We sell servo drives to machine builders, and they keep asking for a motor to go with the 1 kW drive. I want an AC servo motor for indexing tables, conveyors and feed axes with heavy loads: 4.77 N m continuous at 2,000 rpm, 14.3 N m peak, 3,000 rpm top speed. It's the high-inertia type, so the rotor needs at least 18 kg cm². No holding brake. Our drive is 200 V class and gives 5.2 A continuous and 15.5 A peak (rms). It wants absolute position at 23 bits over a serial line, and it supplies 5 V plus a 3.6 V battery, so turns must still be counted with the mains off.

It has to drop into existing machines: 130 mm square flange, 110 h7 pilot 6 mm high, four M8 bolts on a 145 mm circle. The shaft is 22 h6, ends 70 mm from the flange face and takes an 8 x 7 key. Customers' cables plug into MS3102A20-4P for power and MS3102A20-29P for feedback. Keep it within 170 mm behind the flange face and inside the flange's square, except that the connectors may rise to 130 mm above the shaft centre. 7 kg at most. Belts pull 490 N at the middle of the shaft end and couplings push 196 N along it, either way; I want 15,000 hours from the bearings at 2,000 rpm. Many sit on gearboxes with oil at the shaft, and the machines get hosed down, so IP67 with the plugs mated, shaft passage excepted. Ambient is 0 to 40 °C.

Plan on 20,000 a year at a factory cost of about €170. The plant is a normal motor maker's: machining, presses, winding, heat treatment, grinding, painting and board assembly. Suppliers nearby do extrusion, welding, moulding, forging and every usual kind of casting, and catalogue parts are easy to get.

The designer's answer:

## What the numbers ask for

4.77 N m at 2,000 rpm (209 rad/s) is 1.0 kW. The drive fixes the current, so the winding must give that torque from 5.2 A and still stay under 200 V at 3,000 rpm.

The worst shaft load is 490 N, 35 mm in front of the flange face. With bearing centres 11.5 and 98 mm behind that face, the front bearing carries 490 × (1 + 46.5/86.5) = 753 N and the rear one 263 N.

## Layout choices

| Choice | Taken | Alternative | Why it loses |
|---|---|---|---|
| Inertia | 106 mm steel disc, 17.5 mm thick | Longer 72 mm rotor | Adds 0.21 kg cm² per mm. The missing 12 kg cm² needs about 57 mm, so the motor is some 190 mm long against 170 |
| Stator | Twelve separate teeth, wound open | One-piece ring, needle wound | The needle needs a path between the coils, and copper loses that room |
| Housing | Flange, body and connector pedestal in one casting | Extruded body with a cast front | One more sealed joint between bearing and stator seats, and the pedestal must be added |
| Feedback | Own optical encoder | Bought module | Takes too much of €170 |
| | | Magnetic ring, 32 pole pairs | Each period must be split 262,144 times for 23 bits; 1,024 optical lines need 8,192 |

From the front come seal, bearing, magnet rotor, inertia disc, rear bearing and encoder. The rear shield closes the motor 105 mm behind the flange face, and the encoder cover ends at 150 mm.

## Torque from 5.2 A

Twelve slots and ten poles give a winding factor of 0.933. Each coil has 54 turns of 0.9 mm wire, and four in series make a phase of 216 turns. I estimate a gap field of 1.05 T (fundamental) from 5 mm neodymium magnets. Then:

- Torque: 1.5 × 0.933 × 216 × 1.05 T × 72.6 mm × 30 mm × 7.35 A peak = 5.1 N m.
- Voltage at 3,000 rpm: 0.933 × 216 × 314 rad/s × 1.05 T × 72.6 mm × 30 mm = 145 V peak per phase, or 177 V rms between lines.

At 15.5 A the same sum gives 15 N m before the iron saturates. I expect about 14.3 N m, which leaves no margin: a field calculation must confirm it before release, or the stack must grow.

A phase has about 0.9 Ω hot, so copper loss is 3 × 5.2² × 0.9 = 73 W. There is no fan; the heat leaves through frame and flange.

Two slot liners and two end insulators part each coil from its tooth. A ring-shaped circuit board joins the 24 coil ends into phases and star.

## Keeping the stator in an aluminium frame

The 120 mm stator is shrunk into a 119.9 mm seat. Aluminium grows faster than steel, and the least grip is gone at 20 + 0.1/(120 × 9.5e-6) = 108 °C. A 4 mm pin in a notch therefore backs it up: 14.3 N m at 60 mm is 240 N, or 19 MPa in shear.

## Rotor and inertia

Twenty magnets stand in two rows, turned 3° from each other against cogging. Each pulls outward with only 28 N at 3,000 rpm, so adhesive and a 0.25 mm stainless sleeve hold them. The air gap is 0.45 mm.

The disc gives about 16 kg cm² for 1.0 kg. Its recess takes metal from near the axis, where it adds little inertia. The rotor totals about 21.7 kg cm².

## Shaft and bearings

The highest nominal bending stress is at the step from 22 to 25 mm, 1 mm behind the flange face: 490 N × 36 mm on a 22 mm section is 17 MPa. The sharp circlip groove governs: 14 MPa times a notch factor of 5 is 70 MPa, against a fatigue limit near 200 MPa for C45.

The front 6205 locates the shaft both ways, between a shoulder and a circlip inside and between the frame and a screwed plate outside. The rear 6204 slides in a steel liner against a wave spring of about 140 N, so the shaft can grow with heat. With thrust and spring acting together the front bearing's equivalent load is about 1,030 N, and (14,000/1,030)³ million turns is about 21,000 h at 2,000 rpm. Grease life must still be worked out from the bearing's temperature.

## Reading 23 bits

Three tracks of 1,024, 1,023 and 992 lines beat once and 32 times a turn, which makes the position absolute. A lamp and lens send a parallel beam through the glass disc to a detector 1 mm away. A chosen shim under the hub sets that gap. A ring magnet and two latches count turns on the battery. Detector, latches and the board's other chips aren't in the model yet.

## Keeping water out and wires clear

Each rear spigot has a 2 mm O-ring in a 1.6 mm deep groove, a 20% squeeze. Flat gaskets lie under the receptacles, and the oil seal's sprung lip faces the gearbox. It suits unpressurised oil: 3.5 m/s at 3,000 rpm, where nitrile takes about 10.

The power receptacle needs a pedestal: set straight on the 65 mm flat, its solder cups would reach down to about 55 mm from the axis, and the disc turns at 53 mm. Raised, the barrel ends 116 mm above the axis and the leads have room to loop, so the receptacle lifts out for soldering. A moulded guard keeps the phase leads off the disc, with 1.3 mm of air. The encoder's seven wires end in a plug, with slack to take the cover off first.

## Materials and processes at 20,000 a year

| Pieces | Material | Process and what it asks |
|---|---|---|
| Frame | A356 | Gravity die cast: the 12 mm flange and solid ribs are too thick for pressure casting; 1.1 mm stock on machined faces |
| Rear shield, encoder cover | A380 | Pressure die cast, thin walls with draft, 0.6 mm stock |
| Laminations | M400-50A, 0.5 mm | Stamped, bonded |
| End insulators, lead guard, encoder holder | PBT-GF30 V0 | Moulded in two-plate moulds |
| Slot liners | PET film | Die cut, creased hot |
| Coils | Copper | Machine wound |
| Shaft | C45 | Turned, milled, hardened under the seal, ground |
| Bearing liner, encoder hub | C45, 6061-T6 | Turned |
| Key | C45 | Sawn, drilled, tapped |
| Inertia disc | C45 | Forged with its recess, turned |
| Retainer, balance rings, sleeve, rating plate | S355, 5052, 304, 5052 | Stamped |
| Connection and encoder boards | FR4 | Etched |

Bearings, seals, magnets, receptacles, lamp, lens, glass disc and screws are bought.

## Building and servicing it

1. Wind the teeth, weld them into a ring and solder on the connection board.
2. Press the stator's pin into the frame and heat the frame to 180 °C. Its seat grows about 0.4 mm, and the stator drops in from the rear.
3. Fit front bearing, retainer, lead bush and guard.
4. Build and balance the rotor, slide it in from the rear, and fit circlip and seal from the front.
5. Close the rear shield and connect the power receptacle.
6. Fit encoder holder, shimmed hub, disc and board. Centre the disc on the turning shaft before its adhesive cures.
7. Plug in the harness, close the cover, and fit key and rating plate.

Four screws open the cover. The oil seal changes from the front without opening the motor.

## Check against the brief

| Target | Verdict |
|---|---|
| 4.77 N m at 5.2 A | 5.1 N m estimated, before iron loss and friction; to be tested |
| 14.3 N m at 15.5 A | Estimated at 14.3 N m, no margin; to be tested |
| 3,000 rpm on 200 V | 177 V at no load; torque left at that speed to be tested |
| Inertia 18 kg cm² | Met, 21.7 |
| 170 mm long, 130 mm high, inside the square | Met, 150 and 116 mm. On a plain side the 0.5 mm rating plate would stand outside the square, so it lies in a pocket cast 0.7 mm deep, which leaves 0.2 mm for the glue. The pocket thins the wall over the stator from 5.05 to 4.35 mm |
| 7 kg | Met, about 6.1 kg |
| Flange, shaft, plugs | Met: 130 mm square, 110 h7 × 6 mm, four 9 mm holes on 145 mm; 22 h6 to 70 mm, 8 × 7 key; MS3102A20-4P and 20-29P |
| 490 N, 196 N, 15,000 h | Shaft met, 70 of 200 MPa; bearing fatigue met, about 21,000 h; grease life open |
| 23 bits, turns kept on battery | Open: the board's chips must be added, then tested; the buyer must name the serial protocol |
| IP67 | To be tested |
| 40 °C ambient | To be tested on a flange plate |
| 20,000 a year | Processes chosen for it; rates to be tested |
| €170 | Not costed, so open until quotes are in; served by the own encoder, machine-wound teeth and one-piece frame |

Weak spots that remain:

- A rearward push of 196 N beats the wave spring, so the shaft shifts by the front bearing's end play, a tenth or two of a millimetre. The 1 mm read gap is there for this.
- Above 108 °C the pin alone may hold the stator against turning, and nothing stops it from sliding rearward. If the frame gets near that at full load, its seat needs more shrink.
- The frame's thick sections make its casting sensitive to how it freezes; its feeding must be worked out before the die is cut.

design.py (build123d, millimetres) builds the pieces and their assembly, and ends with product, the parts list, where each made piece names the folder of its shop programs. Its other words: bodies: what moves as one, the first standing still; joins: how the copies of a body hold; joints: a tree, each at 0 in the pose drawn; flexible: thin and springy; cables: drawn only; order: each copy with the way it comes from, and how far; show: about six seconds of the product at work; stands: false if it is held, hung or bolted down; mounted: what a wall, door or bench holds; carries: the load of its use; yearly: how many are made in a year; spec: the ratings, loads, sizes and flows of such a product; drives: what moves each axis; tools: tool points with their payload; tolerances: datums, sizes and fits that matter, by piece. Part 1 of 2:

FILE: design.py
"""AC servo motor: 1 kW, 200 V, 130 mm flange, high inertia, oil seal, absolute encoder, no brake.

Pieces that lie round the shaft share one frame: z runs toward the shaft's tip from the flange face,
and y points to the receptacles.
"""

import functools
import math

from build123d import *


# Flange, as the machine sees it: the servo makers' common 130 square, with a 110 h7 pilot and bolts on PCD 145
FLANGE = 130
FLANGE_T = 12
FLANGE_CORNER_D = 165
PILOT_D = 110
PILOT_H = 6
MOUNT_CIRCLE = 145
MOUNT_HOLE = 9  # for M8
SPOT_D, SPOT_Z = 13.5, -11  # square seats for the heads of M8 cap screws, ISO 4762
EDGE = 0.5  # chamfer on turned edges and lead-ins
BREAK = 0.3  # chamfer on the cut edges of frame and shield that a hand meets
TOOL_NOSE = 0.4  # radius left in turned corners

# Frame, outside
REAR_Z = -105  # rear face of the shield
FRAME_END_Z = REAR_Z + 0.2  # the washers bear on the shield alone
TUBE_D = 131  # floor of the corner channels
LAND_W = 55
GROOVE_W = 5.1
GROOVE_FLANK = 60
GROOVE_R = 1
RIB_W = 86.2  # over both ribs of a side
RIB_R = 0.6
SLIDE_DRAFT = 1  # on the walls that the four slides form
GROOVE_DRAFT = 2
FRAME_STOCK, STOCK = 1.1, 0.6  # cast on to faces that are machined: the frame is gravity die cast, shield and cover under pressure

# Frame, inside
FRONT_WALL = 5
FRONT_DISH_D = 99
FRONT_HUB_D = 63
WEBS = 8
WEB_T = 3
WEB_Z = -14
CORE_DRAFT = 2
BORE_DRAFT = 1
CAST_R = 1.5
CLEAR_D = 121  # behind the stator
SPIGOT_D = 123
SPIGOT_Z = -93
RECESS_D = 125  # the rear shield lies sunk in the frame
EAR_Z = -100
EAR_W = 8
EAR_POCKET_W = 8.5
REAR_SCREW = (-35, 58.5)
REAR_SCREWS = [REAR_SCREW, (-REAR_SCREW[1], REAR_SCREW[0]), (-REAR_SCREW[0], -REAR_SCREW[1]), (REAR_SCREW[1], -REAR_SCREW[0])]

# Receptacles: MIL-DTL-5015 box mounting, shell size 20
RECEPTACLE = 38
RECEPTACLE_T = 3.2
RECEPTACLE_H = 22.2
RECEPTACLE_HOLES = 29.4
RECEPTACLE_HOLE = 3.2
BARREL_D = 31.75  # 1 1/4-18 UNEF
BARREL_BORE = 28.8
BARREL_CHAMFER = 1.1
BACK_D = 27
BACK_L = 7
INSERT_D = 24
INSERT_Z = 6
CONTACT_L = 12
CUP_L = 4
GASKET_T, GASKET_FREE = 0.8, 1  # squeezed, and as sold
POWER_Z = -85
SIGNAL_Z = -130
POWER_PAD_Y = 116 - RECEPTACLE_H - GASKET_T
SIGNAL_PAD_Y = 84 - RECEPTACLE_H - GASKET_T
WELL, WELL_POST_D, WELL_R = 31, 6.4, 3  # across the pedestal's square well, the posts that it leaves for the screws, and their blends
POWER_CONTACTS = [(4.5, -4.5), (-4.5, -4.5), (-4.5, 4.5), (4.5, 4.5)]  # A, B, C and the earth D
SIGNAL_CONTACTS = [(r * math.sin(2 * math.pi * k / n), r * math.cos(2 * math.pi * k / n)) for r, n in ((9.2, 11), (4.7, 5), (0, 1)) for k in range(n)]
OUTER_DRAFT = 0.6  # on pedestal and cover
PEDESTAL_FLOOR_Y, PEDESTAL_FLOOR_D = 66, 27  # milled, and left bare for the earth
BUSH_Z = -79.5
BUSH_D, BUSH_L, BUSH_RIM = 12, 3, 1.5  # the hole that it fills
BUSH_GRIP = 0.4
BUSH_WAYS = 2.2, (30, 270, 150)  # radius and angles of its ways for U, V and W
LEAD_D = 2.2  # 1.25 mm2 in FEP
EARTH_AT = (-7.5, -89.3)  # x and z of the earth screw
TOOTHED_WASHER, SPRING_WASHER = (4.3, 8, 0.5), (4.1, 7.6, 0.9)  # DIN 6798 and DIN 127, pressed flat

# Lead guard: a tray between the phase leads and the inertia disc
GUARD_R, GUARD_WALL, GUARD_W = 54.3, 1.2, 36  # underside, wall, width inside
GUARD_Z = (-71.5, -92.3)  # its open front end and its rear end
GUARD_AT = (7.5, -89.3)  # x and z of its screw
GUARD_BOSS_D, GUARD_HOLE = 4.8, 1.8
GUARD_FILLET, GUARD_CORNER_R = GUARD_WALL / 2, 1  # inside, along its floor and up its corners; outside they are one wall more
GUARD_DRAFT, GUARD_SHUT = 1, 4  # on its walls, and on its open end, where the mould shuts
TAPPING_CLEAR = 2.5  # hole that a 2.2 tapping screw passes

# Rating plate
PLATE_L = 30
PLATE_H = 40
PLATE_T = 0.5
PLATE_Z = -26.5
PLATE_POCKET, PLATE_PLAY = 0.7, 0.5  # depth of its pocket, which keeps plate and glue inside the flange's square, and the play all round

# Tapped holes: pitch, tap drill, clearance hole, depth of thread, depth of the drill's full diameter
THREADS = {3: (0.5, 2.5, 3.4, 7.5, 9), 4: (0.7, 3.3, 4.5, 9, 10.5), 5: (0.8, 4.2, 5.5, 12, 14)}
DRILL_POINT = 140

# Bearings and seals: bore, outside, width
FRONT_BEARING = (25, 52, 15)  # 6205
REAR_BEARING = (20, 47, 14)  # 6204
RING_PARTING = {25: 33.6, 20: 28.6}  # outside of the inner rings
FRONT_BEARING_Z = -4  # its front face
FRONT_BEARING_END = FRONT_BEARING_Z - FRONT_BEARING[2]
RETAINER, RETAINER_GAP = (46, 71, 2), 0.2  # it clamps the front outer ring, which stands proud of the hub by the gap
RETAINER_CIRCLE, RETAINER_BOSS_D = 61, 7.5
FRONT_HUB_Z = FRONT_BEARING_END + RETAINER_GAP
REAR_BEARING_Z = REAR_Z + REAR_BEARING[2]
BEARING_LINER_D, BEARING_LINER_L, BEARING_LINER_GRIP = 54, 12.5, 0.09  # the steel seat that the rear outer ring slides in
OIL_SEAL = (22, 40, 7)  # DIN 3760
SEAL_Z = PILOT_H - OIL_SEAL[2]
NECK_D = 37  # between seal and bearing
SHAFT_CLIP = (23.9, 1.3, 1.2)  # DIN 471
WAVE_SPRING = (39.2, 46.6, 0.6, 2.2)  # bore, outside, sheet, fitted height
WAVE_SPRING_FREE = 4.9
CORD = 2  # O-rings
CORD_GROOVE = (2.7, 1.6)  # width, depth under the bore
SPIGOT_PLAY = 0.04

# Rear shield
SHIELD_T = 4
SHIELD_RIM_D = 124.5
SHIELD_RING_D = 114
SHIELD_RING_Z = SPIGOT_Z - 0.5
SHIELD_HUB_D = 63
SHIELD_HUB_Z = -92
SHIELD_BOSS_D = 8.4
SHIELD_TRENCH = (54, 66, 5.5)  # cores the boss: inside, outside, depth
SHIELD_WEB_Z = -95
SHIELD_DRAFT = 1.5
SHIELD_CORD_Z = -96.5
COVER_SPIGOT_D = 74
COVER_CORD_Z = -108.5
ENCODER_Z = -112  # the face that the encoder stands on
ENCODER_PILOT_D = 26
SPRING_SEAT_Z = REAR_Z - WAVE_SPRING[3]
SPRING_POCKET_D = 47.2
BEARING_LINER_Z = SHIELD_HUB_Z - BEARING_LINER_L

# Encoder cover
COVER_END_Z = -150
COVER_BASE_Z = -115
COVER_BASE_D = 86
COVER_D = 79
COVER_CAP_D = 77.6
COVER_CAP_H = 2.5
COVER_RIB_H = 11.4
COVER_LUGS = (81, 56.4)
COVER_BLOCK_W = 58
COVER_CORNER_R = 3
COVER_SCREW = (36.5, 24.2)
COVER_SCREWS = [(a * COVER_SCREW[0], b * COVER_SCREW[1]) for a in (1, -1) for b in (1, -1)]
COVER_PAD = 40
COVER_BLEND_R = 2
COVER_WALL = 3
COVER_WELL = 33
COVER_POCKET = (19.5, 38.2, 15, 3.8, 7)  # x, y, length, width, depth
COVER_BORE_Z = ENCODER_Z - 1

# Shaft: 22 h6 end, with the keyway for an 8 x 7 key of DIN 6885
SHAFT_D = 22
SHAFT_TIP_Z = 70
TIP_CHAMFER = 1
KEY = (8, 7, 41)
KEYWAY_L = 45
KEYWAY_DEPTH = 4
COLLAR_D = 33
CORE_SEAT_D = 30
DISC_SEAT_D = 26
STUB_D, STUB_PLAY = 10, 0.02
STUB_Z = REAR_Z - 1
SHAFT_END_Z = -126
CORE_KEYWAY = (5, 2)  # width, depth
RELIEF = (2, 0.3)  # width and depth of the wheel's run-out at a shoulder
CENTRE_D = 5  # mouth of the 60 degree centres
KEY_GRIP = 0.03  # the keyway is 8 P9, the tight fit of DIN 6885
DISC_GRIP, CORE_GRIP = 0.04, 0.06  # interference of the shrunk inertia disc, and of the pressed core and balance rings

# Stator: twelve segments, x of a segment runs out along its tooth
SLOTS = 12
STATOR_D = 120
STATOR_BORE = 73
STATOR_SEAT_D = STATOR_D - 0.1  # the least shrink, which holds until frame and stator reach 108 C
STACK_Z = -27
SHEET = 0.5
SHEETS = 60
STACK_L = SHEET * SHEETS
STACK_MID = STACK_Z - STACK_L / 2
FIRST_TOOTH = 81.5  # brings the phase leads under the pedestal
YOKE_X = 52.5
TOOTH_W = 11
TIP_X = 38.9
TIP_W = 15.4
TIP_SLOPE = 55
LOCK_X, LOCK_R = 57, 1  # ridge and groove
WELD_R = 0.6  # groove that keeps the weld between two segments under the rim
LOCK_PIN, LOCK_PIN_Z = (4, 6), -35  # ISO 2338; it clocks the stator and keeps it from creeping round
LOCK_PIN_HOLE = 3.98  # reamed to 4 P7, which grips the m6 pin in the hot frame too
LOCK_PIN_ANGLE = FIRST_TOOTH + 90
NOTCH_W, NOTCH_X = 4.05, 58.2  # for that pin, in the back of each segment
PEG_X, PEG_D, PEG_L = 55, 2.4, 2.5
LINER_T = 0.25
LINER_R = 0.3
LINER_LAP = 2.5  # past each end of the stack, over the insulator: the creepage from wire to iron
LINER_LIP = 2.4  # along the back of the tooth tip
LINER_FLAP, FLAP_PLAY = 13.2, 0.03  # folded over the wound coil, it parts the phases in the slot
BRIDGE_T, BRIDGE_R = 3.5, 1  # the insulator over the tooth's end
YOKE_PLATE_W, YOKE_PLATE_R = 24.6, 57.5
CHEEK_T = 1.5
OUTER_CHEEK_H, INNER_CHEEK_H = 11, 9
OUTER_CHEEK_W, INNER_CHEEK_W, CHEEK_SLOT = 17, 13.8, 4.6
WIRE_D, ENAMEL = 0.9, 0.035  # grade 2 winding wire, drawn over its enamel
WIRE_PITCH = 1.05
LAYER_PAIRS = (11, 11, 5)  # turns in each layer, out and back: 54 in all
WIRE_R = 1.5  # tightest bend
JOGGLE = 15  # slant of the wire where it steps to the next turn
TAIL_X = 55.6  # where both ends of the coil are cut off
COIL_PIN, COIL_PIN_X = (1, 13), 54.8  # the terminals of a coil
COIL_PIN_GRIP, COIL_PIN_FLOOR = 0.01, 0.8  # interference under the barbs of its foot, and the plastic left between pin and iron
COIL_X = YOKE_X - LINER_T
COIL_Y = TOOTH_W / 2 + LINER_T

# Connection board
BOARD_T = 1.6
RING_BOARD = (79, 118)  # bore, outside
RING_BOARD_Z = STACK_Z - STACK_L - OUTER_CHEEK_H
COIL_HOLE, LEAD_HOLE = 1.4, 1.7
LEAD_CIRCLE = 113.6
LEAD_ANGLES = [FIRST_TOOTH + a for a in (-5, 10, 25)]  # U, V and W

# Rotor: ten poles in two rows
POLES = 10
SKEW = 3
MAGNET_W, MAGNET_T, MAGNET_EDGE = 19, 5, 2
MAGNET_L = STACK_L / 2
BOND = 0.03  # glue line
SLEEVE_D, SLEEVE_T, SLEEVE_L = 72.1, 0.25, 34
SLEEVE_GAP = 0.15  # over the magnets' crowns: room for their scatter, filled with adhesive
MAGNET_X = SLEEVE_D / 2 - SLEEVE_T - SLEEVE_GAP - MAGNET_T
ROTOR_RIB_D = 66
LIGHT_HOLE, LIGHT_CIRCLE = 7, 44
BALANCE_D, BALANCE_T, BALANCE_LEAD = 71.45, 3, 0.4  # it stands over the magnets, and leads the sleeve on to them
COLLAR_Z = STACK_Z + BALANCE_T
DISC_D, DISC_T, DISC_Z = 106, 17.5, -73.5
DISC_RECESS_D, DISC_WEB, DISC_HUB_D, DISC_HUB_L = 66, 8, 39, 15.5

# Encoder: a parallel beam throws the disc's three nonius tracks (1,024, 1,023 and 992 lines) on a phased-array detector
ENCODER_BOARD = (15, 60)  # bore, outside
ENCODER_BOARD_Z = -130
DETECTOR_H, READ_GAP = 0.9, 1  # the detector under the board, and the air between it and the disc's chrome, wider than the shaft's end float
CODE_DISC = (13, 39, 1)  # bore, outside, thickness
CODE_DISC_Z = ENCODER_BOARD_Z + DETECTOR_H + READ_GAP + CODE_DISC[2]
CODE_DISC_PLAY = 0.4  # on the hub's nose, to centre its tracks
TRACK_Y = 17.5
SHIM = (5, 10, 0.5)  # DIN 988; it is chosen from 0.1 to 1 thick, to set the read gap
HUB_D, HUB_Z, HUB_END_Z = 15, -116, -130.5
HUB_FLANGE_D, HUB_FLANGE_T = 23, 2
HUB_FLOOR_Z = SHAFT_END_Z - SHIM[2]
TURN_MAGNET = (8, 12, 2)  # two latches on the board count its turns
TURN_MAGNET_Z = CODE_DISC_Z - CODE_DISC[2] - 0.2
HOLDER_D, HOLDER_WALL = 53, 2
HOLDER_DRAFT = 1
HOLDER_HOLE = 16.5
HOLDER_PILOT_L, HOLDER_PLAY = 2.5, 0.1
FOOT_X, FOOT_W, FOOT_T = 30.5, 8, 3.5
POST_CIRCLE, POST_D, POST_HOLE = 51, 5.4, 1.9
POST_ANGLES = (40, 140, 270)  # uneven, so that the board fits one way
DOWEL_D, DOWEL_POST_D, DOWEL_ANGLES = 2, 3.8, (70, 250)  # moulded dowels, which set the detector on the tracks
DOWEL_PLAY, DOWEL_SLOT = 0.04, 2.8  # the first stands in a hole of the board, the second in a slot
LENS_D, LENS_EDGE, LENS_RISE, LENS_FOCUS = 6, 1.5, 0.96, 8.4  # plano-convex, f 10; the focus is from its flat face
LENS_Z, BEAM_D = -124, 5.1
LAMP_CAN, LAMP_FLANGE, LAMP_DIE = (4.7, 2.7), (5.4, 0.2), 1  # TO-46: diameters and heights, and the height of its chip
LAMP_LEADS, LAMP_LEAD_L = 2.5, 1.6
LAMP_Z = LENS_Z + LENS_FOCUS + LAMP_DIE
TOWER_D, TOWER_Z = 9, -125.3
LAMP_WIRE_Y, LAMP_HOLE = 28.2, 0.8
SOCKET, SOCKET_Y = (12, 4.25, 4.25), -17  # JST GH, seven ways
PLUG, PLUG_Z, PLUG_PITCH = (10, 2.6, 5.7), 1.5, 1.25


def lean(depth, degrees):
    """How far a wall leans over a depth."""
    return abs(depth) * math.tan(math.radians(degrees))


def polar(radius, degrees):
    return radius * math.cos(math.radians(degrees)), radius * math.sin(math.radians(degrees))


CORNERS = (45, 135, 225, 315)
MOUNTS = [polar(MOUNT_CIRCLE / 2, a) for a in CORNERS]
RETAINER_SCREWS = [polar(RETAINER_CIRCLE / 2, a) for a in CORNERS]


def outline(corners, plane=Plane.XY):
    """A flat face through corners (x, y), or (x, y, radius) where they are rounded."""
    with BuildSketch(plane) as sketch:
        with BuildLine():
            Polyline(*[c[:2] for c in corners], close=True)
        make_face()
        for x, y, radius in (c for c in corners if len(c) > 2):
            fillet(sketch.vertices().sort_by_distance((x, y, 0))[0], radius)
    return sketch.sketch


def section(corners):
    """Half a section (radius, z), to revolve about z."""
    return outline(corners, Plane.XZ)


def blind_hole(size):
    """Half the section of a tapped blind hole that enters at z = 0 and runs toward -z."""
    _, drill, _, thread, depth = THREADS[size]
    point = lean(drill / 2, 90 - DRILL_POINT / 2)
    return section([(0, 0), (size / 2, 0), (size / 2, -thread), (drill / 2, -thread), (drill / 2, -depth), (0, -depth - point)])


@functools.cache
def tapped(size):
    with BuildPart() as hole:
        revolve(blind_hole(size), Axis.Z)
    return hole.part


def pad_plane(y, z):
    """The seat of a receptacle; its normal points up."""
    return Plane((0, y, z), x_dir=(1, 0, 0), z_dir=(0, 1, 0))


def rear_plane(z):
    """A face that looks to the rear."""
    return Plane((0, 0, z), x_dir=(1, 0, 0), z_dir=(0, 0, -1))


def radial_plane(radius, degrees, z):
    """A face that looks outward from the axis."""
    return Plane((*polar(radius, degrees), z), x_dir=(0, 0, 1), z_dir=(*polar(1, degrees), 0))


def rear_places(points, z):
    """Places on a face that looks to the rear."""
    return [Location((x, y, z), (180, 0, 0)) for x, y in points]


def ears(width, z):
    """Four round-ended arms, from the axis out to the rear screws."""
    with BuildSketch(Plane.XY.offset(z)) as sketch:
        for x, y in REAR_SCREWS:
            SlotCenterPoint((x / 2, y / 2), (x, y), width)
    return sketch.sketch


# ---------------------------------------------------------------- housings

def frame_outline():
    """Four sides, each a land between two grooves and two ribs, round a tube."""
    top, land, rib = FLANGE / 2, LAND_W / 2, RIB_W / 2
    depth = GROOVE_W / (lean(1, GROOVE_DRAFT) + lean(1, 90 - GROOVE_FLANK))
    root = rib + lean(top - rib, SLIDE_DRAFT)
    half = [(land, top, EDGE), (land + lean(depth, GROOVE_DRAFT), top - depth, GROOVE_R), (land + GROOVE_W, top, EDGE), (rib, top, RIB_R), (root, root)]
    side = outline([(-c[0], *c[1:]) for c in half[::-1]] + half + [(0, 0)])
    with BuildSketch() as sketch:
        Circle(TUBE_D / 2)
        Rectangle(PILOT_D, PILOT_D, mode=Mode.INTERSECT)
        with PolarLocations(0, 4):
            add(side)
    return sketch.sketch


@functools.cache
def frame_room():
    """The hollow as cast: bore, dished front wall, bearing hub with its bosses, and webs."""
    end, dish, floor = FRAME_END_Z - FRAME_STOCK, PILOT_H - FRONT_WALL, -FRONT_WALL
    bore = lambda z: CLEAR_D / 2 - FRAME_STOCK + lean(1, BORE_DRAFT) * (SPIGOT_Z - z)
    spigot, hub, seat, shoulder = SPIGOT_D / 2 - FRAME_STOCK, FRONT_HUB_D / 2, FRONT_BEARING[1] / 2 - FRAME_STOCK, FRONT_BEARING_Z - FRAME_STOCK
    neck, middle, hub_z = NECK_D / 2 - FRAME_STOCK, (SEAL_Z + FRONT_BEARING_Z) / 2, FRONT_HUB_Z - FRAME_STOCK
    with BuildPart() as room:
        revolve(section([
            (0, end), (spigot + lean(end - SPIGOT_Z, CORE_DRAFT), end), (spigot, SPIGOT_Z - FRAME_STOCK), (bore(SPIGOT_Z - FRAME_STOCK), SPIGOT_Z - FRAME_STOCK),
            (bore(floor), floor, CAST_R), (FRONT_DISH_D / 2 + lean(dish - floor, 10), floor, CAST_R), (FRONT_DISH_D / 2, dish, CAST_R),
            (hub + lean(dish - hub_z, CORE_DRAFT), dish, CAST_R), (hub, hub_z, 1), (seat, hub_z),
            (seat - lean(shoulder - hub_z, CORE_DRAFT), shoulder, 1), (neck, shoulder), (neck - lean(middle - shoulder, 3), middle), (0, middle)]), Axis.Z)
        with BuildSketch(Plane.XY.offset(hub_z)):
            with Locations(*RETAINER_SCREWS):
                Circle(RETAINER_BOSS_D / 2)
        extrude(amount=PILOT_H - hub_z, taper=-CORE_DRAFT, mode=Mode.SUBTRACT)
        root = WEB_T / 2 + lean(PILOT_H - WEB_Z, CORE_DRAFT)
        web = outline([(-root, PILOT_H), (-WEB_T / 2, WEB_Z, 1), (WEB_T / 2, WEB_Z, 1), (root, PILOT_H)], Plane.YZ.offset(hub - 1))
        for k in range(WEBS):
            extrude(Rot(0, 0, 360 * k / WEBS) * web, STATOR_D / 2 - hub + 1, dir=(*polar(1, 360 * k / WEBS), 0), mode=Mode.SUBTRACT)
    return room.part


@functools.cache
def frame_casting():
    end, face, nose = FRAME_END_Z - FRAME_STOCK, FRAME_STOCK, PILOT_H + FRAME_STOCK
    corner, pilot, seal, middle = FLANGE_CORNER_D / 2, PILOT_D / 2 + FRAME_STOCK, OIL_SEAL[1] / 2 - FRAME_STOCK, (SEAL_Z + FRONT_BEARING_Z) / 2
    top = POWER_PAD_Y + FRAME_STOCK
    with BuildPart() as casting:
        # flange, with draft on its back, and pilot
        revolve(section([(0, -FLANGE_T - lean(corner, SLIDE_DRAFT)), (corner, -FLANGE_T), (corner, face), (pilot, face), (pilot - lean(PILOT_H, CORE_DRAFT), nose), (0, nose)]), Axis.Z)
        Box(FLANGE, FLANGE, 4 * FLANGE_T, mode=Mode.INTERSECT)
        extrude(Pos(0, 0, end) * frame_outline(), face - end, dir=(0, 0, 1))
        # pedestal of the power receptacle
        with BuildSketch(pad_plane(top, POWER_Z)):
            Rectangle(RECEPTACLE, RECEPTACLE)
        extrude(amount=FLANGE / 2 - top, taper=-OUTER_DRAFT)
        with Locations(-pad_plane(top, POWER_Z)):
            add(pedestal_well(top - PEDESTAL_FLOOR_Y - FRAME_STOCK), mode=Mode.SUBTRACT)
        # pocket of the rating plate
        with BuildSketch(radial_plane(FLANGE / 2, 180, PLATE_Z)):
            RectangleRounded(PLATE_L + 2 * PLATE_PLAY, PLATE_H + 2 * PLATE_PLAY, 2 + PLATE_PLAY)
        extrude(amount=-PLATE_POCKET, taper=SLIDE_DRAFT, mode=Mode.SUBTRACT)
        add(frame_room(), mode=Mode.SUBTRACT)
        # cored seat of the oil seal
        neck = NECK_D / 2 - FRAME_STOCK - lean(middle - FRONT_BEARING_Z + FRAME_STOCK, 3)
        revolve(section([(0, nose), (seal, nose), (seal - lean(OIL_SEAL[2], 3), SEAL_Z + FRAME_STOCK), (neck + 0.1, SEAL_Z + FRAME_STOCK), (neck, middle), (0, middle)]), Axis.Z, mode=Mode.SUBTRACT)
    return casting.part


def pedestal_well(depth):
    """The cored well under the power receptacle: square, so that its corners hold no more metal than a post for each screw."""
    with BuildPart() as pocket:
        with BuildSketch() as mouth:
            Rectangle(WELL, WELL)
            with GridLocations(RECEPTACLE_HOLES, RECEPTACLE_HOLES, 2, 2):
                Circle(WELL_POST_D / 2, mode=Mode.SUBTRACT)
            fillet(mouth.vertices(), WELL_R)
        extrude(amount=depth, taper=CORE_DRAFT)
        fillet(pocket.edges().group_by(Axis.Z)[-1], 1)
    return pocket.part


# Turned contours (radius, z), each from its open end inward
FRAME_PILOT = [(PILOT_D / 2 - EDGE, PILOT_H), (PILOT_D / 2, PILOT_H - EDGE), (PILOT_D / 2, 0, TOOL_NOSE)]
FRAME_SEAL_BORE = [(OIL_SEAL[1] / 2 + 0.3, PILOT_H), (OIL_SEAL[1] / 2, PILOT_H - 1), (OIL_SEAL[1] / 2, SEAL_Z), (NECK_D / 2, SEAL_Z), (NECK_D / 2, FRONT_BEARING_Z)]
FRAME_BORE = [(RECESS_D / 2 + BREAK, FRAME_END_Z), (RECESS_D / 2, FRAME_END_Z + BREAK), (RECESS_D / 2, EAR_Z), (SPIGOT_D / 2 + EDGE, EAR_Z), (SPIGOT_D / 2, EAR_Z + 1.5),
              (SPIGOT_D / 2, SPIGOT_Z), (CLEAR_D / 2, SPIGOT_Z), (CLEAR_D / 2, STACK_Z - STACK_L - 4), (STATOR_SEAT_D / 2, STACK_Z - STACK_L - 2), (STATOR_SEAT_D / 2, STACK_Z)]
FRAME_BEARING_BORE = [(RETAINER[1] / 2, FRONT_HUB_Z - 2), (RETAINER[1] / 2, FRONT_HUB_Z), (FRONT_BEARING[1] / 2 + EDGE, FRONT_HUB_Z), (FRONT_BEARING[1] / 2, FRONT_HUB_Z + EDGE),
                      (FRONT_BEARING[1] / 2, FRONT_BEARING_Z)]
STATOR_RELIEF_D = STATOR_D + 2 * RELIEF[1]
LOCK_PIN_MOUTH = radial_plane(FLANGE / 2 / abs(polar(1, LOCK_PIN_ANGLE)[0]), LOCK_PIN_ANGLE, LOCK_PIN_Z)  # under the rating plate


def bored(contour):
    """The section that a bore takes out, from its contour to the axis."""
    return section([(0, contour[0][1]), *contour, (0, contour[-1][1])])


def rim_edges(part, plane):
    """The outer edges of the face that lies in a plane."""
    return min(part.faces().filter_by(plane), key=lambda face: abs(plane.to_local_coords(face.center()).Z)).outer_wire().edges()


def make_frame():
    with BuildPart() as frame:
        add(frame_casting())
        revolve(section([(0, PILOT_H), *FRAME_PILOT, (FLANGE, 0), (FLANGE, FLANGE_T), (0, FLANGE_T)]), Axis.Z, mode=Mode.SUBTRACT)
        split(bisect_by=Plane.XY.offset(FRAME_END_Z))
        split(bisect_by=pad_plane(POWER_PAD_Y, POWER_Z), keep=Keep.BOTTOM)
        for plane in (Plane.XY, rear_plane(FRAME_END_Z), pad_plane(POWER_PAD_Y, POWER_Z)):
            chamfer(rim_edges(frame, plane), BREAK)
        for contour in (FRAME_SEAL_BORE, FRAME_BORE, FRAME_BEARING_BORE):
            revolve(bored(contour), Axis.Z, mode=Mode.SUBTRACT)
        with Locations((0, 0, STACK_Z - RELIEF[0] / 2)):
            Cylinder(STATOR_RELIEF_D / 2, RELIEF[0], mode=Mode.SUBTRACT)
        with Locations(LOCK_PIN_MOUTH):
            Hole(LOCK_PIN_HOLE / 2, FLANGE_T)
        # pockets for the shield's ears, and the rear screws
        extrude(ears(EAR_POCKET_W, EAR_Z), EAR_Z - REAR_Z, dir=(0, 0, -1), mode=Mode.SUBTRACT)
        with Locations(*rear_places(REAR_SCREWS, EAR_Z)):
            add(tapped(5), mode=Mode.SUBTRACT)
        with Locations(*rear_places(RETAINER_SCREWS, FRONT_HUB_Z)):
            add(tapped(3), mode=Mode.SUBTRACT)
        with Locations(*MOUNTS):
            CounterSinkHole(MOUNT_HOLE / 2, MOUNT_HOLE / 2 + BREAK, FLANGE_T + 1, 90)
        with BuildSketch(Plane.XY.offset(SPOT_Z)):
            with Locations(*MOUNTS):
                Circle(SPOT_D / 2)
        extrude(amount=-FLANGE_T, mode=Mode.SUBTRACT)
        with Locations(pad_plane(POWER_PAD_Y, POWER_Z)):
            with GridLocations(RECEPTACLE_HOLES, RECEPTACLE_HOLES, 2, 2):
                add(tapped(3), mode=Mode.SUBTRACT)
        # floor of the pedestal, with the lead hole, the earth screw and the guard's screw
        with BuildSketch(pad_plane(PEDESTAL_FLOOR_Y, POWER_Z)):
            Circle(PEDESTAL_FLOOR_D / 2)
        extrude(amount=2 * FRAME_STOCK, mode=Mode.SUBTRACT)
        for (x, z), size in (((0, BUSH_Z), BUSH_D), (EARTH_AT, 4), (GUARD_AT, TAPPING_CLEAR)):
            with BuildSketch(pad_plane(PEDESTAL_FLOOR_Y, z)):
                with Locations((x, 0)):
                    Circle(size / 2)
            extrude(amount=-FLANGE_T, mode=Mode.SUBTRACT)
    return frame.part


def make_bearing_retainer():
    with BuildPart() as retainer:
        with BuildSketch():
            Circle(RETAINER[1] / 2)
            Circle(RETAINER[0] / 2, mode=Mode.SUBTRACT)
            with Locations(*RETAINER_SCREWS):
                Circle(THREADS[3][2] / 2, mode=Mode.SUBTRACT)
        extrude(amount=RETAINER[2])
    return retainer.part


def guard_block(wall, boss=0):
    """The lead guard's hollow, grown by a wall: it reaches from its rounded floor to the frame's bore, and to its open end."""
    front, rear, floor = GUARD_Z[0] + 5, GUARD_Z[1] + GUARD_WALL - wall, GUARD_R + GUARD_WALL - wall
    with BuildPart() as block:
        with BuildSketch(pad_plane(CLEAR_D / 2, (front + rear) / 2)) as plan:
            Rectangle(GUARD_W + 2 * wall, front - rear)
            if boss:
                with Locations((GUARD_AT[0], (front + rear) / 2 - GUARD_AT[1])):
                    Circle(boss / 2, mode=Mode.SUBTRACT)
            fillet(plan.vertices(), GUARD_CORNER_R + wall)
        extrude(amount=-FLANGE_T, taper=GUARD_DRAFT)
        Cylinder(floor, -2 * REAR_Z, mode=Mode.SUBTRACT)
        fillet(block.faces().sort_by_distance((0, floor - 1, (front + rear) / 2))[0].edges(), GUARD_FILLET + wall)
        Cylinder(CLEAR_D / 2, -2 * REAR_Z, mode=Mode.INTERSECT)
        split(bisect_by=Plane((0, CLEAR_D / 2, GUARD_Z[0]), z_dir=(0, *polar(1, 90 + GUARD_SHUT))), keep=Keep.BOTTOM)
    return block.part


def make_lead_guard():
    # Its rim lies in the frame's bore, which keeps it from turning on its one screw.
    with BuildPart() as guard:
        add(guard_block(GUARD_WALL))
        add(guard_block(0, GUARD_BOSS_D), mode=Mode.SUBTRACT)
        with BuildSketch(pad_plane(CLEAR_D / 2, GUARD_AT[1])):
            with Locations((GUARD_AT[0], 0)):
                Circle(GUARD_HOLE / 2)
        extrude(amount=GUARD_R + GUARD_WALL - CLEAR_D / 2 - 0.3, taper=0.5, mode=Mode.SUBTRACT)
    return guard.part


@functools.cache
def shield_casting():
    back, plate, boss_end = REAR_Z - STOCK, REAR_Z + SHIELD_T, ENCODER_Z - STOCK
    rim, ring, hub, boss = SHIELD_RIM_D / 2, SHIELD_RING_D / 2, SHIELD_HUB_D / 2, COVER_SPIGOT_D / 2 + STOCK
    seat, step, pocket = BEARING_LINER_D / 2 - STOCK, BEARING_LINER_Z + STOCK, SPRING_POCKET_D / 2 - STOCK
    floor, hole = SPRING_SEAT_Z + STOCK, ENCODER_PILOT_D / 2 - STOCK
    with BuildPart() as casting:
        revolve(section([
            (rim, back), (rim - lean(SHIELD_RING_Z - back, SHIELD_DRAFT), SHIELD_RING_Z), (ring, SHIELD_RING_Z), (ring - lean(SHIELD_RING_Z - plate, 3), plate, CAST_R),
            (hub + lean(SHIELD_HUB_Z - plate, 3), plate, CAST_R), (hub, SHIELD_HUB_Z, 1), (seat, SHIELD_HUB_Z), (seat - lean(SHIELD_HUB_Z - step, 2.5), step, 1),
            (pocket, step), (pocket - lean(step - floor, 4), floor, 1), (hole, floor), (hole - lean(floor - boss_end, 4), boss_end), (boss - lean(back - boss_end, CORE_DRAFT), boss_end), (boss, back)]), Axis.Z)
        with BuildSketch(Plane.XY.offset(boss_end)) as trench:
            Circle(SHIELD_TRENCH[1] / 2)
            Circle(SHIELD_TRENCH[0] / 2, mode=Mode.SUBTRACT)
            Rectangle(COVER_SPIGOT_D, FOOT_W - 1, mode=Mode.SUBTRACT)
            fillet(trench.vertices(), CAST_R)
        extrude(amount=SHIELD_TRENCH[2], taper=4, mode=Mode.SUBTRACT)
        # four ears
        for x, y in REAR_SCREWS:
            with BuildSketch(Plane.XY.offset(back)):
                SlotCenterPoint((0.94 * x, 0.94 * y), (x, y), EAR_W + 2 * lean(STOCK, SHIELD_DRAFT))
            extrude(amount=EAR_Z + STOCK - back, taper=SHIELD_DRAFT)
        # bosses for the cover screws, and six webs
        with BuildSketch(Plane.XY.offset(plate)):
            with Locations(*COVER_SCREWS):
                Circle(SHIELD_BOSS_D / 2 + lean(SHIELD_RING_Z - plate, CORE_DRAFT))
        extrude(amount=SHIELD_HUB_Z - EDGE - plate, taper=CORE_DRAFT)
        root = WEB_T / 2 + lean(SHIELD_WEB_Z - plate, 3)
        web = outline([(-root, plate), (root, plate), (WEB_T / 2, SHIELD_WEB_Z, 1), (-WEB_T / 2, SHIELD_WEB_Z, 1)], Plane.YZ.offset(hub - 2))
        for angle in [math.degrees(math.atan2(y, x)) for x, y in COVER_SCREWS] + [90, 270]:
            extrude(Rot(0, 0, angle) * web, ring - hub + 3, dir=(*polar(1, angle), 0))
    return casting.part


SHIELD_SPIGOT = [((SPIGOT_D - SPIGOT_PLAY) / 2 - EDGE, SHIELD_RING_Z), ((SPIGOT_D - SPIGOT_PLAY) / 2, SHIELD_RING_Z - EDGE), ((SPIGOT_D - SPIGOT_PLAY) / 2, EAR_Z)]
SHIELD_BORE = [(BEARING_LINER_D / 2 + EDGE, SHIELD_HUB_Z), (BEARING_LINER_D / 2, SHIELD_HUB_Z - EDGE), (BEARING_LINER_D / 2, BEARING_LINER_Z),
               (SPRING_POCKET_D / 2, BEARING_LINER_Z), (SPRING_POCKET_D / 2, SPRING_SEAT_Z)]
SHIELD_BOSS = [((COVER_SPIGOT_D - SPIGOT_PLAY) / 2 - EDGE, ENCODER_Z), ((COVER_SPIGOT_D - SPIGOT_PLAY) / 2, ENCODER_Z + EDGE), ((COVER_SPIGOT_D - SPIGOT_PLAY) / 2, REAR_Z)]
SHIELD_PILOT = [(ENCODER_PILOT_D / 2 + EDGE, ENCODER_Z), (ENCODER_PILOT_D / 2, ENCODER_Z + EDGE), (ENCODER_PILOT_D / 2, REAR_Z)]
FEET = [(FOOT_X, 0), (-FOOT_X, 0)]


def make_rear_shield():
    with BuildPart() as shield:
        add(shield_casting())
        split(bisect_by=Plane.XY.offset(ENCODER_Z))
        for contour in (SHIELD_SPIGOT, SHIELD_BOSS):
            revolve(section([*contour, (FLANGE, contour[-1][1]), (FLANGE, contour[0][1])]), Axis.Z, mode=Mode.SUBTRACT)
        chamfer(rim_edges(shield, rear_plane(REAR_Z)), BREAK)
        for contour in (SHIELD_BORE, SHIELD_PILOT):
            revolve(bored(contour), Axis.Z, mode=Mode.SUBTRACT)
        # O-ring grooves
        for size, z in ((SPIGOT_D, SHIELD_CORD_Z), (COVER_SPIGOT_D, COVER_CORD_Z)):
            with BuildSketch(Plane.XZ):
                with Locations((size / 2, z)):
                    Rectangle(2 * CORD_GROOVE[1], CORD_GROOVE[0])
            revolve(axis=Axis.Z, mode=Mode.SUBTRACT)
        with Locations(*rear_places(REAR_SCREWS, REAR_Z)):
            Hole(THREADS[5][2] / 2, EAR_Z - REAR_Z)
        with Locations(*rear_places(COVER_SCREWS, REAR_Z)):
            add(tapped(4), mode=Mode.SUBTRACT)
        with Locations(*rear_places(FEET, ENCODER_Z)):
            add(tapped(3), mode=Mode.SUBTRACT)
    return shield.part


BEARING_LINER_R = (BEARING_LINER_D + BEARING_LINER_GRIP) / 2
BEARING_LINER_RIM = [(BEARING_LINER_R - EDGE, BEARING_LINER_Z), (BEARING_LINER_R, BEARING_LINER_Z + EDGE), (BEARING_LINER_R, SHIELD_HUB_Z)]
BEARING_LINER_BORE = [(REAR_BEARING[1] / 2 + EDGE, SHIELD_HUB_Z), (REAR_BEARING[1] / 2, SHIELD_HUB_Z - EDGE), (REAR_BEARING[1] / 2, BEARING_LINER_Z)]


def make_bearing_liner():
    # Its bore is skimmed to size once it is in the shield
    with BuildPart() as liner:
        revolve(section([*BEARING_LINER_RIM, *BEARING_LINER_BORE]), Axis.Z)
    return liner.part


@functools.cache
def cover_well():
    """The cored well under the encoder receptacle: a cross, which leaves a post for each screw."""
    top, arm = SIGNAL_PAD_Y + STOCK, RECEPTACLE_HOLES - 6
    with BuildPart() as well:
        with BuildSketch(pad_plane(top, SIGNAL_Z)) as cross:
            Rectangle(COVER_WELL, arm)
            Rectangle(arm, COVER_WELL)
            fillet(cross.vertices(), 2)
        extrude(amount=COVER_D / 4 - top, taper=SHIELD_DRAFT)
    return well.part


@functools.cache
def cover_pins():
    """What is cored from the mouth: the holes in the lugs, and a pocket in each corner of the block."""
    with BuildPart() as pins:
        for way in (1, -1):
            with BuildSketch(Plane.XY.offset(REAR_Z + STOCK)):
                with Locations((way * COVER_POCKET[0], COVER_POCKET[1])):
                    SlotOverall(*COVER_POCKET[2:4], rotation=-8 * way)
            extrude(amount=-COVER_POCKET[4], taper=4)
        with BuildSketch(Plane.XY.offset(REAR_Z + STOCK)):
            with Locations(*COVER_SCREWS):
                Circle(THREADS[4][2] / 2 - 0.3)
        extrude(amount=COVER_BASE_Z - REAR_Z - STOCK, taper=3)
    return pins.part


@functools.cache
def cover_room():
    """The cover's hollow as cast."""
    mouth, end, radius = REAR_Z + STOCK, COVER_END_Z + COVER_WALL, COVER_SPIGOT_D / 2 - EDGE
    with BuildPart() as room:
        revolve(section([(0, mouth), (radius, mouth), (radius - lean(mouth - end, SHIELD_DRAFT), end, CAST_R), (0, end)]), Axis.Z)
    return room.part


def cover_round(size, foot):
    """A section of the cover's round body, which blends into the foot of the pad."""
    with BuildSketch() as sketch:
        Circle(size / 2)
        Rectangle(foot, size / 2 + 1, align=(Align.CENTER, Align.MIN))
        fillet([v for v in sketch.vertices() if 1 < v.Y < size / 2], COVER_BLEND_R)
    return sketch.sketch


@functools.cache
def cover_casting():
    mouth, cap_z, top = REAR_Z + STOCK, COVER_END_Z + COVER_CAP_H, SIGNAL_PAD_Y + STOCK
    half, pad_z = COVER_BASE_D / 2, SIGNAL_Z + COVER_PAD / 2
    gain = lean(SIGNAL_Z - mouth, OUTER_DRAFT)  # the named sizes hold half way along
    with BuildSketch(Plane.XY.offset(mouth)) as body:
        add(cover_round(COVER_D + gain, COVER_PAD + 2 * gain))
        RectangleRounded(2 * (half + gain), COVER_RIB_H + 2 * gain, 1 + gain)
        fillet([v for v in body.vertices() if abs(v.X) < half - 2 and 1 < abs(v.Y) < COVER_RIB_H], 2)
    with BuildSketch(Plane.XY.offset(mouth)) as base:
        Circle(half)
        Rectangle(COVER_LUGS[0] - 10, COVER_BASE_D, mode=Mode.INTERSECT)
        RectangleRounded(*COVER_LUGS, COVER_CORNER_R)
        with Locations((0, half / 2)):
            RectangleRounded(COVER_BLOCK_W, half + 0.2, COVER_CORNER_R)
        corners = [v for v in base.vertices() if abs(math.hypot(v.X, v.Y) - half) < 0.001 and abs(v.X) > 1]
        fillet([v for v in corners if abs(v.X) > COVER_BLOCK_W / 2 + 1], 2)
        fillet([v for v in corners if abs(v.X) < COVER_BLOCK_W / 2 + 1], 1)
    with BuildPart() as casting:
        extrude(body.sketch, cap_z - mouth, dir=(0, 0, 1), taper=OUTER_DRAFT)
        extrude(base.sketch, COVER_BASE_Z - mouth, dir=(0, 0, 1), taper=SLIDE_DRAFT)
        cap = cover_round(COVER_CAP_D, COVER_PAD - 2 * lean(cap_z - SIGNAL_Z, OUTER_DRAFT))
        extrude(Pos(0, 0, cap_z) * cap, -COVER_CAP_H, dir=(0, 0, 1), taper=OUTER_DRAFT)
        # pad of the encoder receptacle
        wide, narrow = (COVER_PAD / 2 + way * lean(COVER_PAD / 2, OUTER_DRAFT) for way in (1, -1))
        extrude(outline([(-wide, pad_z), (-narrow, COVER_END_Z), (narrow, COVER_END_Z), (wide, pad_z)], Plane.XZ), top, dir=(0, 1, 0))
        extrude(outline([(half - 1, pad_z), (top, pad_z - lean(top - half, SLIDE_DRAFT)), (top, pad_z)], Plane.YZ), COVER_PAD, both=True, mode=Mode.SUBTRACT)
        add([cover_well(), cover_pins(), cover_room()], mode=Mode.SUBTRACT)
    return casting.part


COVER_BORE = [(COVER_SPIGOT_D / 2 + 0.6, REAR_Z), (COVER_SPIGOT_D / 2, REAR_Z - 1), (COVER_SPIGOT_D / 2, COVER_BORE_Z)]


def make_encoder_cover():
    with BuildPart() as cover:
        add(cover_casting())
        split(bisect_by=Plane.XY.offset(REAR_Z), keep=Keep.BOTTOM)
        split(bisect_by=pad_plane(SIGNAL_PAD_Y, SIGNAL_Z), keep=Keep.BOTTOM)
        revolve(bored(COVER_BORE), Axis.Z, mode=Mode.SUBTRACT)
        with Locations(*[(x, y, REAR_Z) for x, y in COVER_SCREWS]):
            Hole(THREADS[4][2] / 2, REAR_Z - COVER_BASE_Z)
        with Locations(pad_plane(SIGNAL_PAD_Y, SIGNAL_Z)):
            with GridLocations(RECEPTACLE_HOLES, RECEPTACLE_HOLES, 2, 2):
                add(tapped(3), mode=Mode.SUBTRACT)
    return cover.part


def make_rating_plate():
    with BuildPart() as plate:
        with BuildSketch():
            RectangleRounded(PLATE_L, PLATE_H, 2)
        extrude(amount=PLATE_T)
    return plate.part


# ---------------------------------------------------------------- stator

TIP_END = (TIP_X - lean((TIP_W - TOOTH_W) / 2, 90 - TIP_SLOPE), TIP_W / 2)


def make_stator_lamination():
    half, far = 180 / SLOTS, STATOR_D / 2 + 5
    side = [(STATOR_BORE / 2 - 2, TIP_W / 2), TIP_END, (TIP_X, TOOTH_W / 2, EDGE), (YOKE_X, TOOTH_W / 2, EDGE), (YOKE_X, lean(YOKE_X, half)), polar(far, half)]
    tee = outline(side + [(c[0], -c[1], *c[2:]) for c in side[::-1]])
    with BuildPart() as lamination:
        with BuildSketch():
            add(tee)
            Circle(STATOR_D / 2, mode=Mode.INTERSECT)
            Circle(STATOR_BORE / 2, mode=Mode.SUBTRACT)
            with Locations(polar(LOCK_X, half)):
                Circle(LOCK_R - BOND)
            with Locations(polar(LOCK_X, -half)):
                Circle(LOCK_R, mode=Mode.SUBTRACT)
            with Locations(polar(STATOR_D / 2, half), polar(STATOR_D / 2, -half)):
                Circle(WELD_R, mode=Mode.SUBTRACT)
            with Locations((NOTCH_X, 0)):
                RectangleRounded(NOTCH_W, NOTCH_W, 0.3, align=(Align.MIN, Align.CENTER), mode=Mode.SUBTRACT)
            with Locations((PEG_X, 0)):
                Circle(PEG_D / 2, mode=Mode.SUBTRACT)
        extrude(amount=SHEET)
    return lamination.part


def liner_line():
    """The middle of the film: in over the tip, up the tooth, along the yoke, and back down the middle of the slot."""
    half = 180 / SLOTS
    tip, y, yoke = TIP_X + lean(LINER_T / 2, TIP_SLOPE / 2), TOOTH_W / 2 + LINER_T / 2, YOKE_X - LINER_T / 2
    fold = lean(yoke, half) - (FLAP_PLAY + LINER_T / 2) / polar(1, half)[0]
    lip, flap = polar(LINER_LIP, 180 - TIP_SLOPE), polar(LINER_FLAP, half)
    return [(tip + lip[0], y + lip[1]), (tip, y), (yoke, y), (yoke, fold), (yoke - flap[0], fold - flap[1])]


def make_slot_liner():
    with BuildPart() as liner:
        with BuildSketch():
            with BuildLine():
                FilletPolyline(*liner_line(), radius=LINER_R + LINER_T / 2)
            trace(line_width=LINER_T)
        extrude(amount=STACK_L / 2 + LINER_LAP, both=True)
    return liner.part


INNER_CHEEK_X = COIL_X - (LAYER_PAIRS[0] + 1) * WIRE_PITCH
COIL_START = (TAIL_X, 0, -STACK_L / 2 - BRIDGE_T - WIRE_PITCH / 2)
COIL_FINISH_Y = -COIL_Y - WIRE_PITCH * (2 * len(LAYER_PAIRS) - 0.5)
COIL_TAIL = TAIL_X - COIL_X + WIRE_PITCH / 2 - WIRE_R
COIL_PINS = [(COIL_PIN_X, y + (COIL_PIN[0] + WIRE_D) / 2 + ENAMEL) for y in (COIL_START[1], COIL_FINISH_Y)]

def make_end_insulator():
    # Its sides stand flush with the iron, so that the liners lap them. Only the rear one of a tooth gets pins.
    tooth, wing, bore = TOOTH_W / 2, INNER_CHEEK_W / 2, STATOR_BORE / 2 + 0.2
    side = [(INNER_CHEEK_X, tooth), (TIP_X, tooth), (TIP_X - lean(wing - tooth, 90 - TIP_SLOPE), wing), (bore, wing)]
    draft = lean(BRIDGE_T, 1)
    with BuildPart() as insulator:
        # bridge over the tooth, with round shoulders for the wire
        extrude(outline([(-tooth, 0), (tooth, 0), (tooth - draft, BRIDGE_T, BRIDGE_R), (draft - tooth, BRIDGE_T, BRIDGE_R)], Plane.YZ.offset(INNER_CHEEK_X - EDGE)), YOKE_X - INNER_CHEEK_X + 1, dir=(1, 0, 0))
        # plate on the yoke
        with BuildSketch():
            with Locations((YOKE_X, 0)):
                Rectangle(YOKE_PLATE_R, YOKE_PLATE_W, align=(Align.MIN, Align.CENTER))
            Circle(YOKE_PLATE_R, mode=Mode.INTERSECT)
        extrude(amount=BRIDGE_T, taper=1)
        # cheeks; the outer one is slotted for the start of the wire, and carries the connection board
        extrude(outline(side + [(x, -y) for x, y in side[::-1]]), INNER_CHEEK_H, dir=(0, 0, 1), taper=1)
        with BuildSketch(Plane.XY.offset(BRIDGE_T)):
            with Locations((YOKE_X + draft, 0)):
                Rectangle(CHEEK_T, OUTER_CHEEK_W, align=(Align.MIN, Align.CENTER))
                Rectangle(2 * CHEEK_T, CHEEK_SLOT, mode=Mode.SUBTRACT)
        extrude(amount=OUTER_CHEEK_H - BRIDGE_T, taper=1)
        # window for the varnish, which carries the coil's heat to the tooth
        with BuildSketch(Plane.XY.offset(BRIDGE_T)):
            with Locations(((COIL_X + INNER_CHEEK_X) / 2, 0)):
                RectangleRounded(9, 6, 1)
        extrude(amount=-BRIDGE_T, taper=3, mode=Mode.SUBTRACT)
        with Locations(*[(x, -y, BRIDGE_T) for x, y in COIL_PINS]):
            Cylinder((COIL_PIN[0] - COIL_PIN_GRIP) / 2, BRIDGE_T - COIL_PIN_FLOOR, align=(Align.CENTER, Align.CENTER, Align.MAX), mode=Mode.SUBTRACT)
        with Locations((PEG_X, 0, -PEG_L / 2)):
            Cone(PEG_D / 2 - 0.15, PEG_D / 2 - 0.05, PEG_L)
    return insulator.part


def winding():
    """The wire from its start, as (straight run, twist, angle and radius of a bend).

    It joggles along the tooth at the front end, and climbs to the next layer at the rear end.
    """
    side, end = STACK_L + 2 * (BRIDGE_T - BRIDGE_R), 2 * (COIL_Y - BRIDGE_R)
    first, easy = BRIDGE_R + WIRE_PITCH / 2, WIRE_PITCH / 2 / (1 - math.cos(math.radians(JOGGLE)))
    lead = end / 2 - easy * math.sin(math.radians(JOGGLE))
    moves = [(COIL_TAIL, 0, 90, WIRE_R), (end / 2 - WIRE_R, -90, 90, first)]
    for layer in range(2 * len(LAYER_PAIRS)):
        radius, twist, turns = first + layer * WIRE_PITCH, 90 if layer % 2 else -90, LAYER_PAIRS[layer // 2]
        for turn in range(turns):
            moves += [(side, 0, 90, radius), (lead, twist, JOGGLE, easy), (0, 180, JOGGLE, easy), (lead, twist, 90, radius),
                      (side, 0, 90, radius), (end + WIRE_PITCH * (turn == turns - 1), 0, 90, radius)]
    return moves[:-2] + [(side + BRIDGE_R, 90, 90, WIRE_R)]


def make_coil():
    at, ahead, inward = Vector(COIL_START), Vector(-1, 0, 0), Vector(0, 1, 0)
    with BuildPart() as coil:
        with BuildLine():
            for run, twist, angle, radius in winding():
                corner, inward = at + ahead * run, inward.rotate(Axis((0, 0, 0), ahead), twist)
                if run:
                    Line(at, corner)
                cos, sin = polar(1, angle)
                at = corner + (ahead * sin + inward * (1 - cos)) * radius
                TangentArc(corner, at, tangent=ahead)
                ahead, inward = ahead * cos + inward * sin, inward * cos - ahead * sin
            Line(at, at + ahead * COIL_TAIL)
        with BuildSketch(Plane(COIL_START, z_dir=(-1, 0, 0))):
            Circle(WIRE_D / 2 + ENAMEL)
        sweep()
    return coil.part


TEETH = [FIRST_TOOTH + 360 * k / SLOTS for k in range(SLOTS)]
COIL_STARTS, COIL_FINISHES = ([polar(math.hypot(x, y), a + math.degrees(math.atan2(y, x))) for a in TEETH] for x, y in COIL_PINS)
LEAD_PADS = [polar(LEAD_CIRCLE / 2, a) for a in LEAD_ANGLES]


def make_connection_board():
    with BuildPart() as board:
        with BuildSketch():
            Circle(RING_BOARD[1] / 2)
            Circle(RING_BOARD[0] / 2, mode=Mode.SUBTRACT)
            with Locations(*COIL_STARTS, *COIL_FINISHES):
                Circle(COIL_HOLE / 2, mode=Mode.SUBTRACT)
            with Locations(*LEAD_PADS):
                Circle(LEAD_HOLE / 2, mode=Mode.SUBTRACT)
        extrude(amount=BOARD_T)
    return board.part


# ---------------------------------------------------------------- rotor

# Steps of the shaft (diameter, z of its outer end, chamfer there), from each end in to the collar
SHAFT_FRONT = [(SHAFT_D, SHAFT_TIP_Z, TIP_CHAMFER), (FRONT_BEARING[0], SEAL_Z, EDGE), (COLLAR_D, FRONT_BEARING_END, EDGE)]
SHAFT_REAR = [(STUB_D - STUB_PLAY, SHAFT_END_Z, EDGE), (REAR_BEARING[0], STUB_Z, EDGE), (DISC_SEAT_D + DISC_GRIP, REAR_BEARING_Z, 0.3), (CORE_SEAT_D + CORE_GRIP, DISC_Z, EDGE), (COLLAR_D, COLLAR_Z, 0.3)]


# Grooves (floor diameter, z of the rear flank, width): the circlip's, and run-outs at the shoulders that pieces seat on
FRONT_GROOVES = [(SHAFT_CLIP[0], FRONT_BEARING_Z, SHAFT_CLIP[1]), (FRONT_BEARING[0] - 2 * RELIEF[1], FRONT_BEARING_END, RELIEF[0])]
REAR_GROOVES = [(seat[0] - 2 * RELIEF[1], shoulder[1] - RELIEF[0], RELIEF[0]) for seat, shoulder in zip(SHAFT_REAR, SHAFT_REAR[1:])]
CORE_KEYWAY_END = DISC_Z - 1
KEYWAY_MID_Y = (SHAFT_D - KEYWAY_DEPTH) / 2


def stepped(steps, way, stock=0):
    """The contour of a row of steps; way is the direction along z in which they rise. Stock lies on all but the last."""
    contour = []
    for k, (size, z, bevel) in enumerate(steps):
        more = stock * (k < len(steps) - 1)
        contour += [(steps[k - 1][0] / 2 + stock, z, TOOL_NOSE)] * (k > 0) + [(size / 2 - bevel, z), (size / 2 + more, z + way * (bevel + more))]
    return contour


def make_shaft():
    with BuildPart() as shaft:
        revolve(section([(0, SHAFT_TIP_Z), *stepped(SHAFT_FRONT, -1), *stepped(SHAFT_REAR, 1)[::-1], (0, SHAFT_END_Z)]), Axis.Z)
        with BuildSketch(Plane.XZ):
            for size, z, width in FRONT_GROOVES + REAR_GROOVES:
                with Locations((size / 2, z)):
                    Rectangle(COLLAR_D, width, align=Align.MIN)
        revolve(axis=Axis.Z, mode=Mode.SUBTRACT)
        with Locations(Plane.XY.offset(SHAFT_TIP_Z), rear_plane(SHAFT_END_Z)):
            Cone(0, CENTRE_D / 2, lean(CENTRE_D / 2, 60), align=(Align.CENTER, Align.CENTER, Align.MAX), mode=Mode.SUBTRACT)
        # keyways for the load and for the rotor core, each open at its outer end
        with BuildSketch(pad_plane(SHAFT_D / 2 - KEYWAY_DEPTH, SHAFT_TIP_Z)):
            SlotOverall(2 * KEYWAY_L, KEY[0] - KEY_GRIP, rotation=90)
        extrude(amount=SHAFT_D, mode=Mode.SUBTRACT)
        with BuildSketch(pad_plane(CORE_SEAT_D / 2 - CORE_KEYWAY[1], (STACK_Z + CORE_KEYWAY_END) / 2)):
            SlotCenterToCenter(STACK_Z - CORE_KEYWAY_END, CORE_KEYWAY[0], rotation=90)
        extrude(amount=SHAFT_D, mode=Mode.SUBTRACT)
        with Locations(rear_plane(SHAFT_END_Z)):
            add(tapped(3), mode=Mode.SUBTRACT)
    return shaft.part


def make_key():
    with BuildPart() as key:
        Box(KEY[0], KEY[2], KEY[1], align=(Align.CENTER, Align.CENTER, Align.MIN))
        with Locations((0, 0, KEY[1])):
            Hole(3 / 2)  # M3, to jack the key out
    return key.part


def make_rotor_lamination():
    # The tab stands half the skew off a pole, so that a stack turned over gives the second row.
    with BuildPart() as lamination:
        with BuildSketch():
            Circle(ROTOR_RIB_D / 2)
            with PolarLocations(MAGNET_X - BOND, POLES, 90 + SKEW / 2):
                Rectangle(MAGNET_T, MAGNET_W + 0.1, align=(Align.MIN, Align.CENTER), mode=Mode.SUBTRACT)
            with PolarLocations(LIGHT_CIRCLE / 2, POLES, 90):
                Circle(LIGHT_HOLE / 2, mode=Mode.SUBTRACT)
            Circle(CORE_SEAT_D / 2, mode=Mode.SUBTRACT)
            with Locations((0, CORE_SEAT_D / 2)):
                RectangleRounded(CORE_KEYWAY[0] - 0.1, 2 * CORE_KEYWAY[1] - 0.6, EDGE)
        extrude(amount=SHEET / 2, both=True)
    return lamination.part


def make_magnet():
    with BuildPart() as magnet:
        with BuildSketch():
            with BuildLine():
                Polyline((MAGNET_EDGE, -MAGNET_W / 2), (0, -MAGNET_W / 2), (0, MAGNET_W / 2), (MAGNET_EDGE, MAGNET_W / 2))
                ThreePointArc((MAGNET_EDGE, MAGNET_W / 2), (MAGNET_T, 0), (MAGNET_EDGE, -MAGNET_W / 2))
            make_face()
        extrude(amount=MAGNET_L / 2 - BOND, both=True)
    return magnet.part


def ring(bore, outside, length):
    """A plain ring that stands on z = 0."""
    with BuildPart() as part:
        with BuildSketch():
            Circle(outside / 2)
            Circle(bore / 2, mode=Mode.SUBTRACT)
        extrude(amount=length)
    return part.part


def make_balance_ring():
    with BuildPart() as balance:
        add(ring(CORE_SEAT_D, BALANCE_D, BALANCE_T))
        chamfer(balance.edges().group_by(Axis.Z)[-1], BALANCE_LEAD)
    return balance.part


def make_magnet_sleeve():
    return ring(SLEEVE_D - 2 * SLEEVE_T, SLEEVE_D, SLEEVE_L)


DISC_DRAFT = 7
DISC_RECESS = [(DISC_RECESS_D / 2 - lean(DISC_T - DISC_WEB, DISC_DRAFT), -DISC_WEB, 3), (DISC_HUB_D / 2 + lean(DISC_HUB_L - DISC_WEB, DISC_DRAFT), -DISC_WEB, 3), (DISC_HUB_D / 2, -DISC_HUB_L, 1.5)]


def make_inertia_disc():
    bore, rim = DISC_SEAT_D / 2, DISC_D / 2
    with BuildPart() as disc:
        revolve(section([
            (bore + 1, 0), (rim - 1, 0), (rim, -1), (rim, 1 - DISC_T), (rim - 1, -DISC_T), (DISC_RECESS_D / 2, -DISC_T), *DISC_RECESS,
            (bore + EDGE, -DISC_HUB_L), (bore, EDGE - DISC_HUB_L), (bore, -1)]), Axis.Z)
    return disc.part


# ---------------------------------------------------------------- encoder

HUB_OUTSIDE = [(HUB_D / 2 - 0.3, HUB_Z), (HUB_D / 2, HUB_Z - 0.3), (HUB_D / 2, CODE_DISC_Z + HUB_FLANGE_T, TOOL_NOSE), (HUB_FLANGE_D / 2, CODE_DISC_Z + HUB_FLANGE_T)]
HUB_NOSE_R, HUB_PILOT_R = (CODE_DISC[0] - CODE_DISC_PLAY) / 2, TURN_MAGNET[0] / 2 - 0.05
HUB_NOSE = [(HUB_PILOT_R - 0.3, HUB_END_Z), (HUB_PILOT_R, HUB_END_Z + 0.3), (HUB_PILOT_R, TURN_MAGNET_Z), (HUB_NOSE_R - 0.3, TURN_MAGNET_Z), (HUB_NOSE_R, TURN_MAGNET_Z + 0.3),
            (HUB_NOSE_R, CODE_DISC_Z), (HUB_FLANGE_D / 2, CODE_DISC_Z)]
HUB_BORE = [(STUB_D / 2 + EDGE, HUB_Z), (STUB_D / 2, HUB_Z - EDGE), (STUB_D / 2, HUB_FLOOR_Z)]


def make_encoder_hub():
    hole = THREADS[3][2] / 2
    with BuildPart() as hub:
        revolve(section([*HUB_OUTSIDE, *HUB_NOSE[::-1], (hole, HUB_END_Z), (hole, HUB_FLOOR_Z), *HUB_BORE[::-1]]), Axis.Z)
    return hub.part


POSTS = [polar(POST_CIRCLE / 2, a) for a in POST_ANGLES]
DOWELS = [polar(POST_CIRCLE / 2, a) for a in DOWEL_ANGLES]
LAMP_AXIS = Axis((0, TRACK_Y, 0), (0, 0, 1))
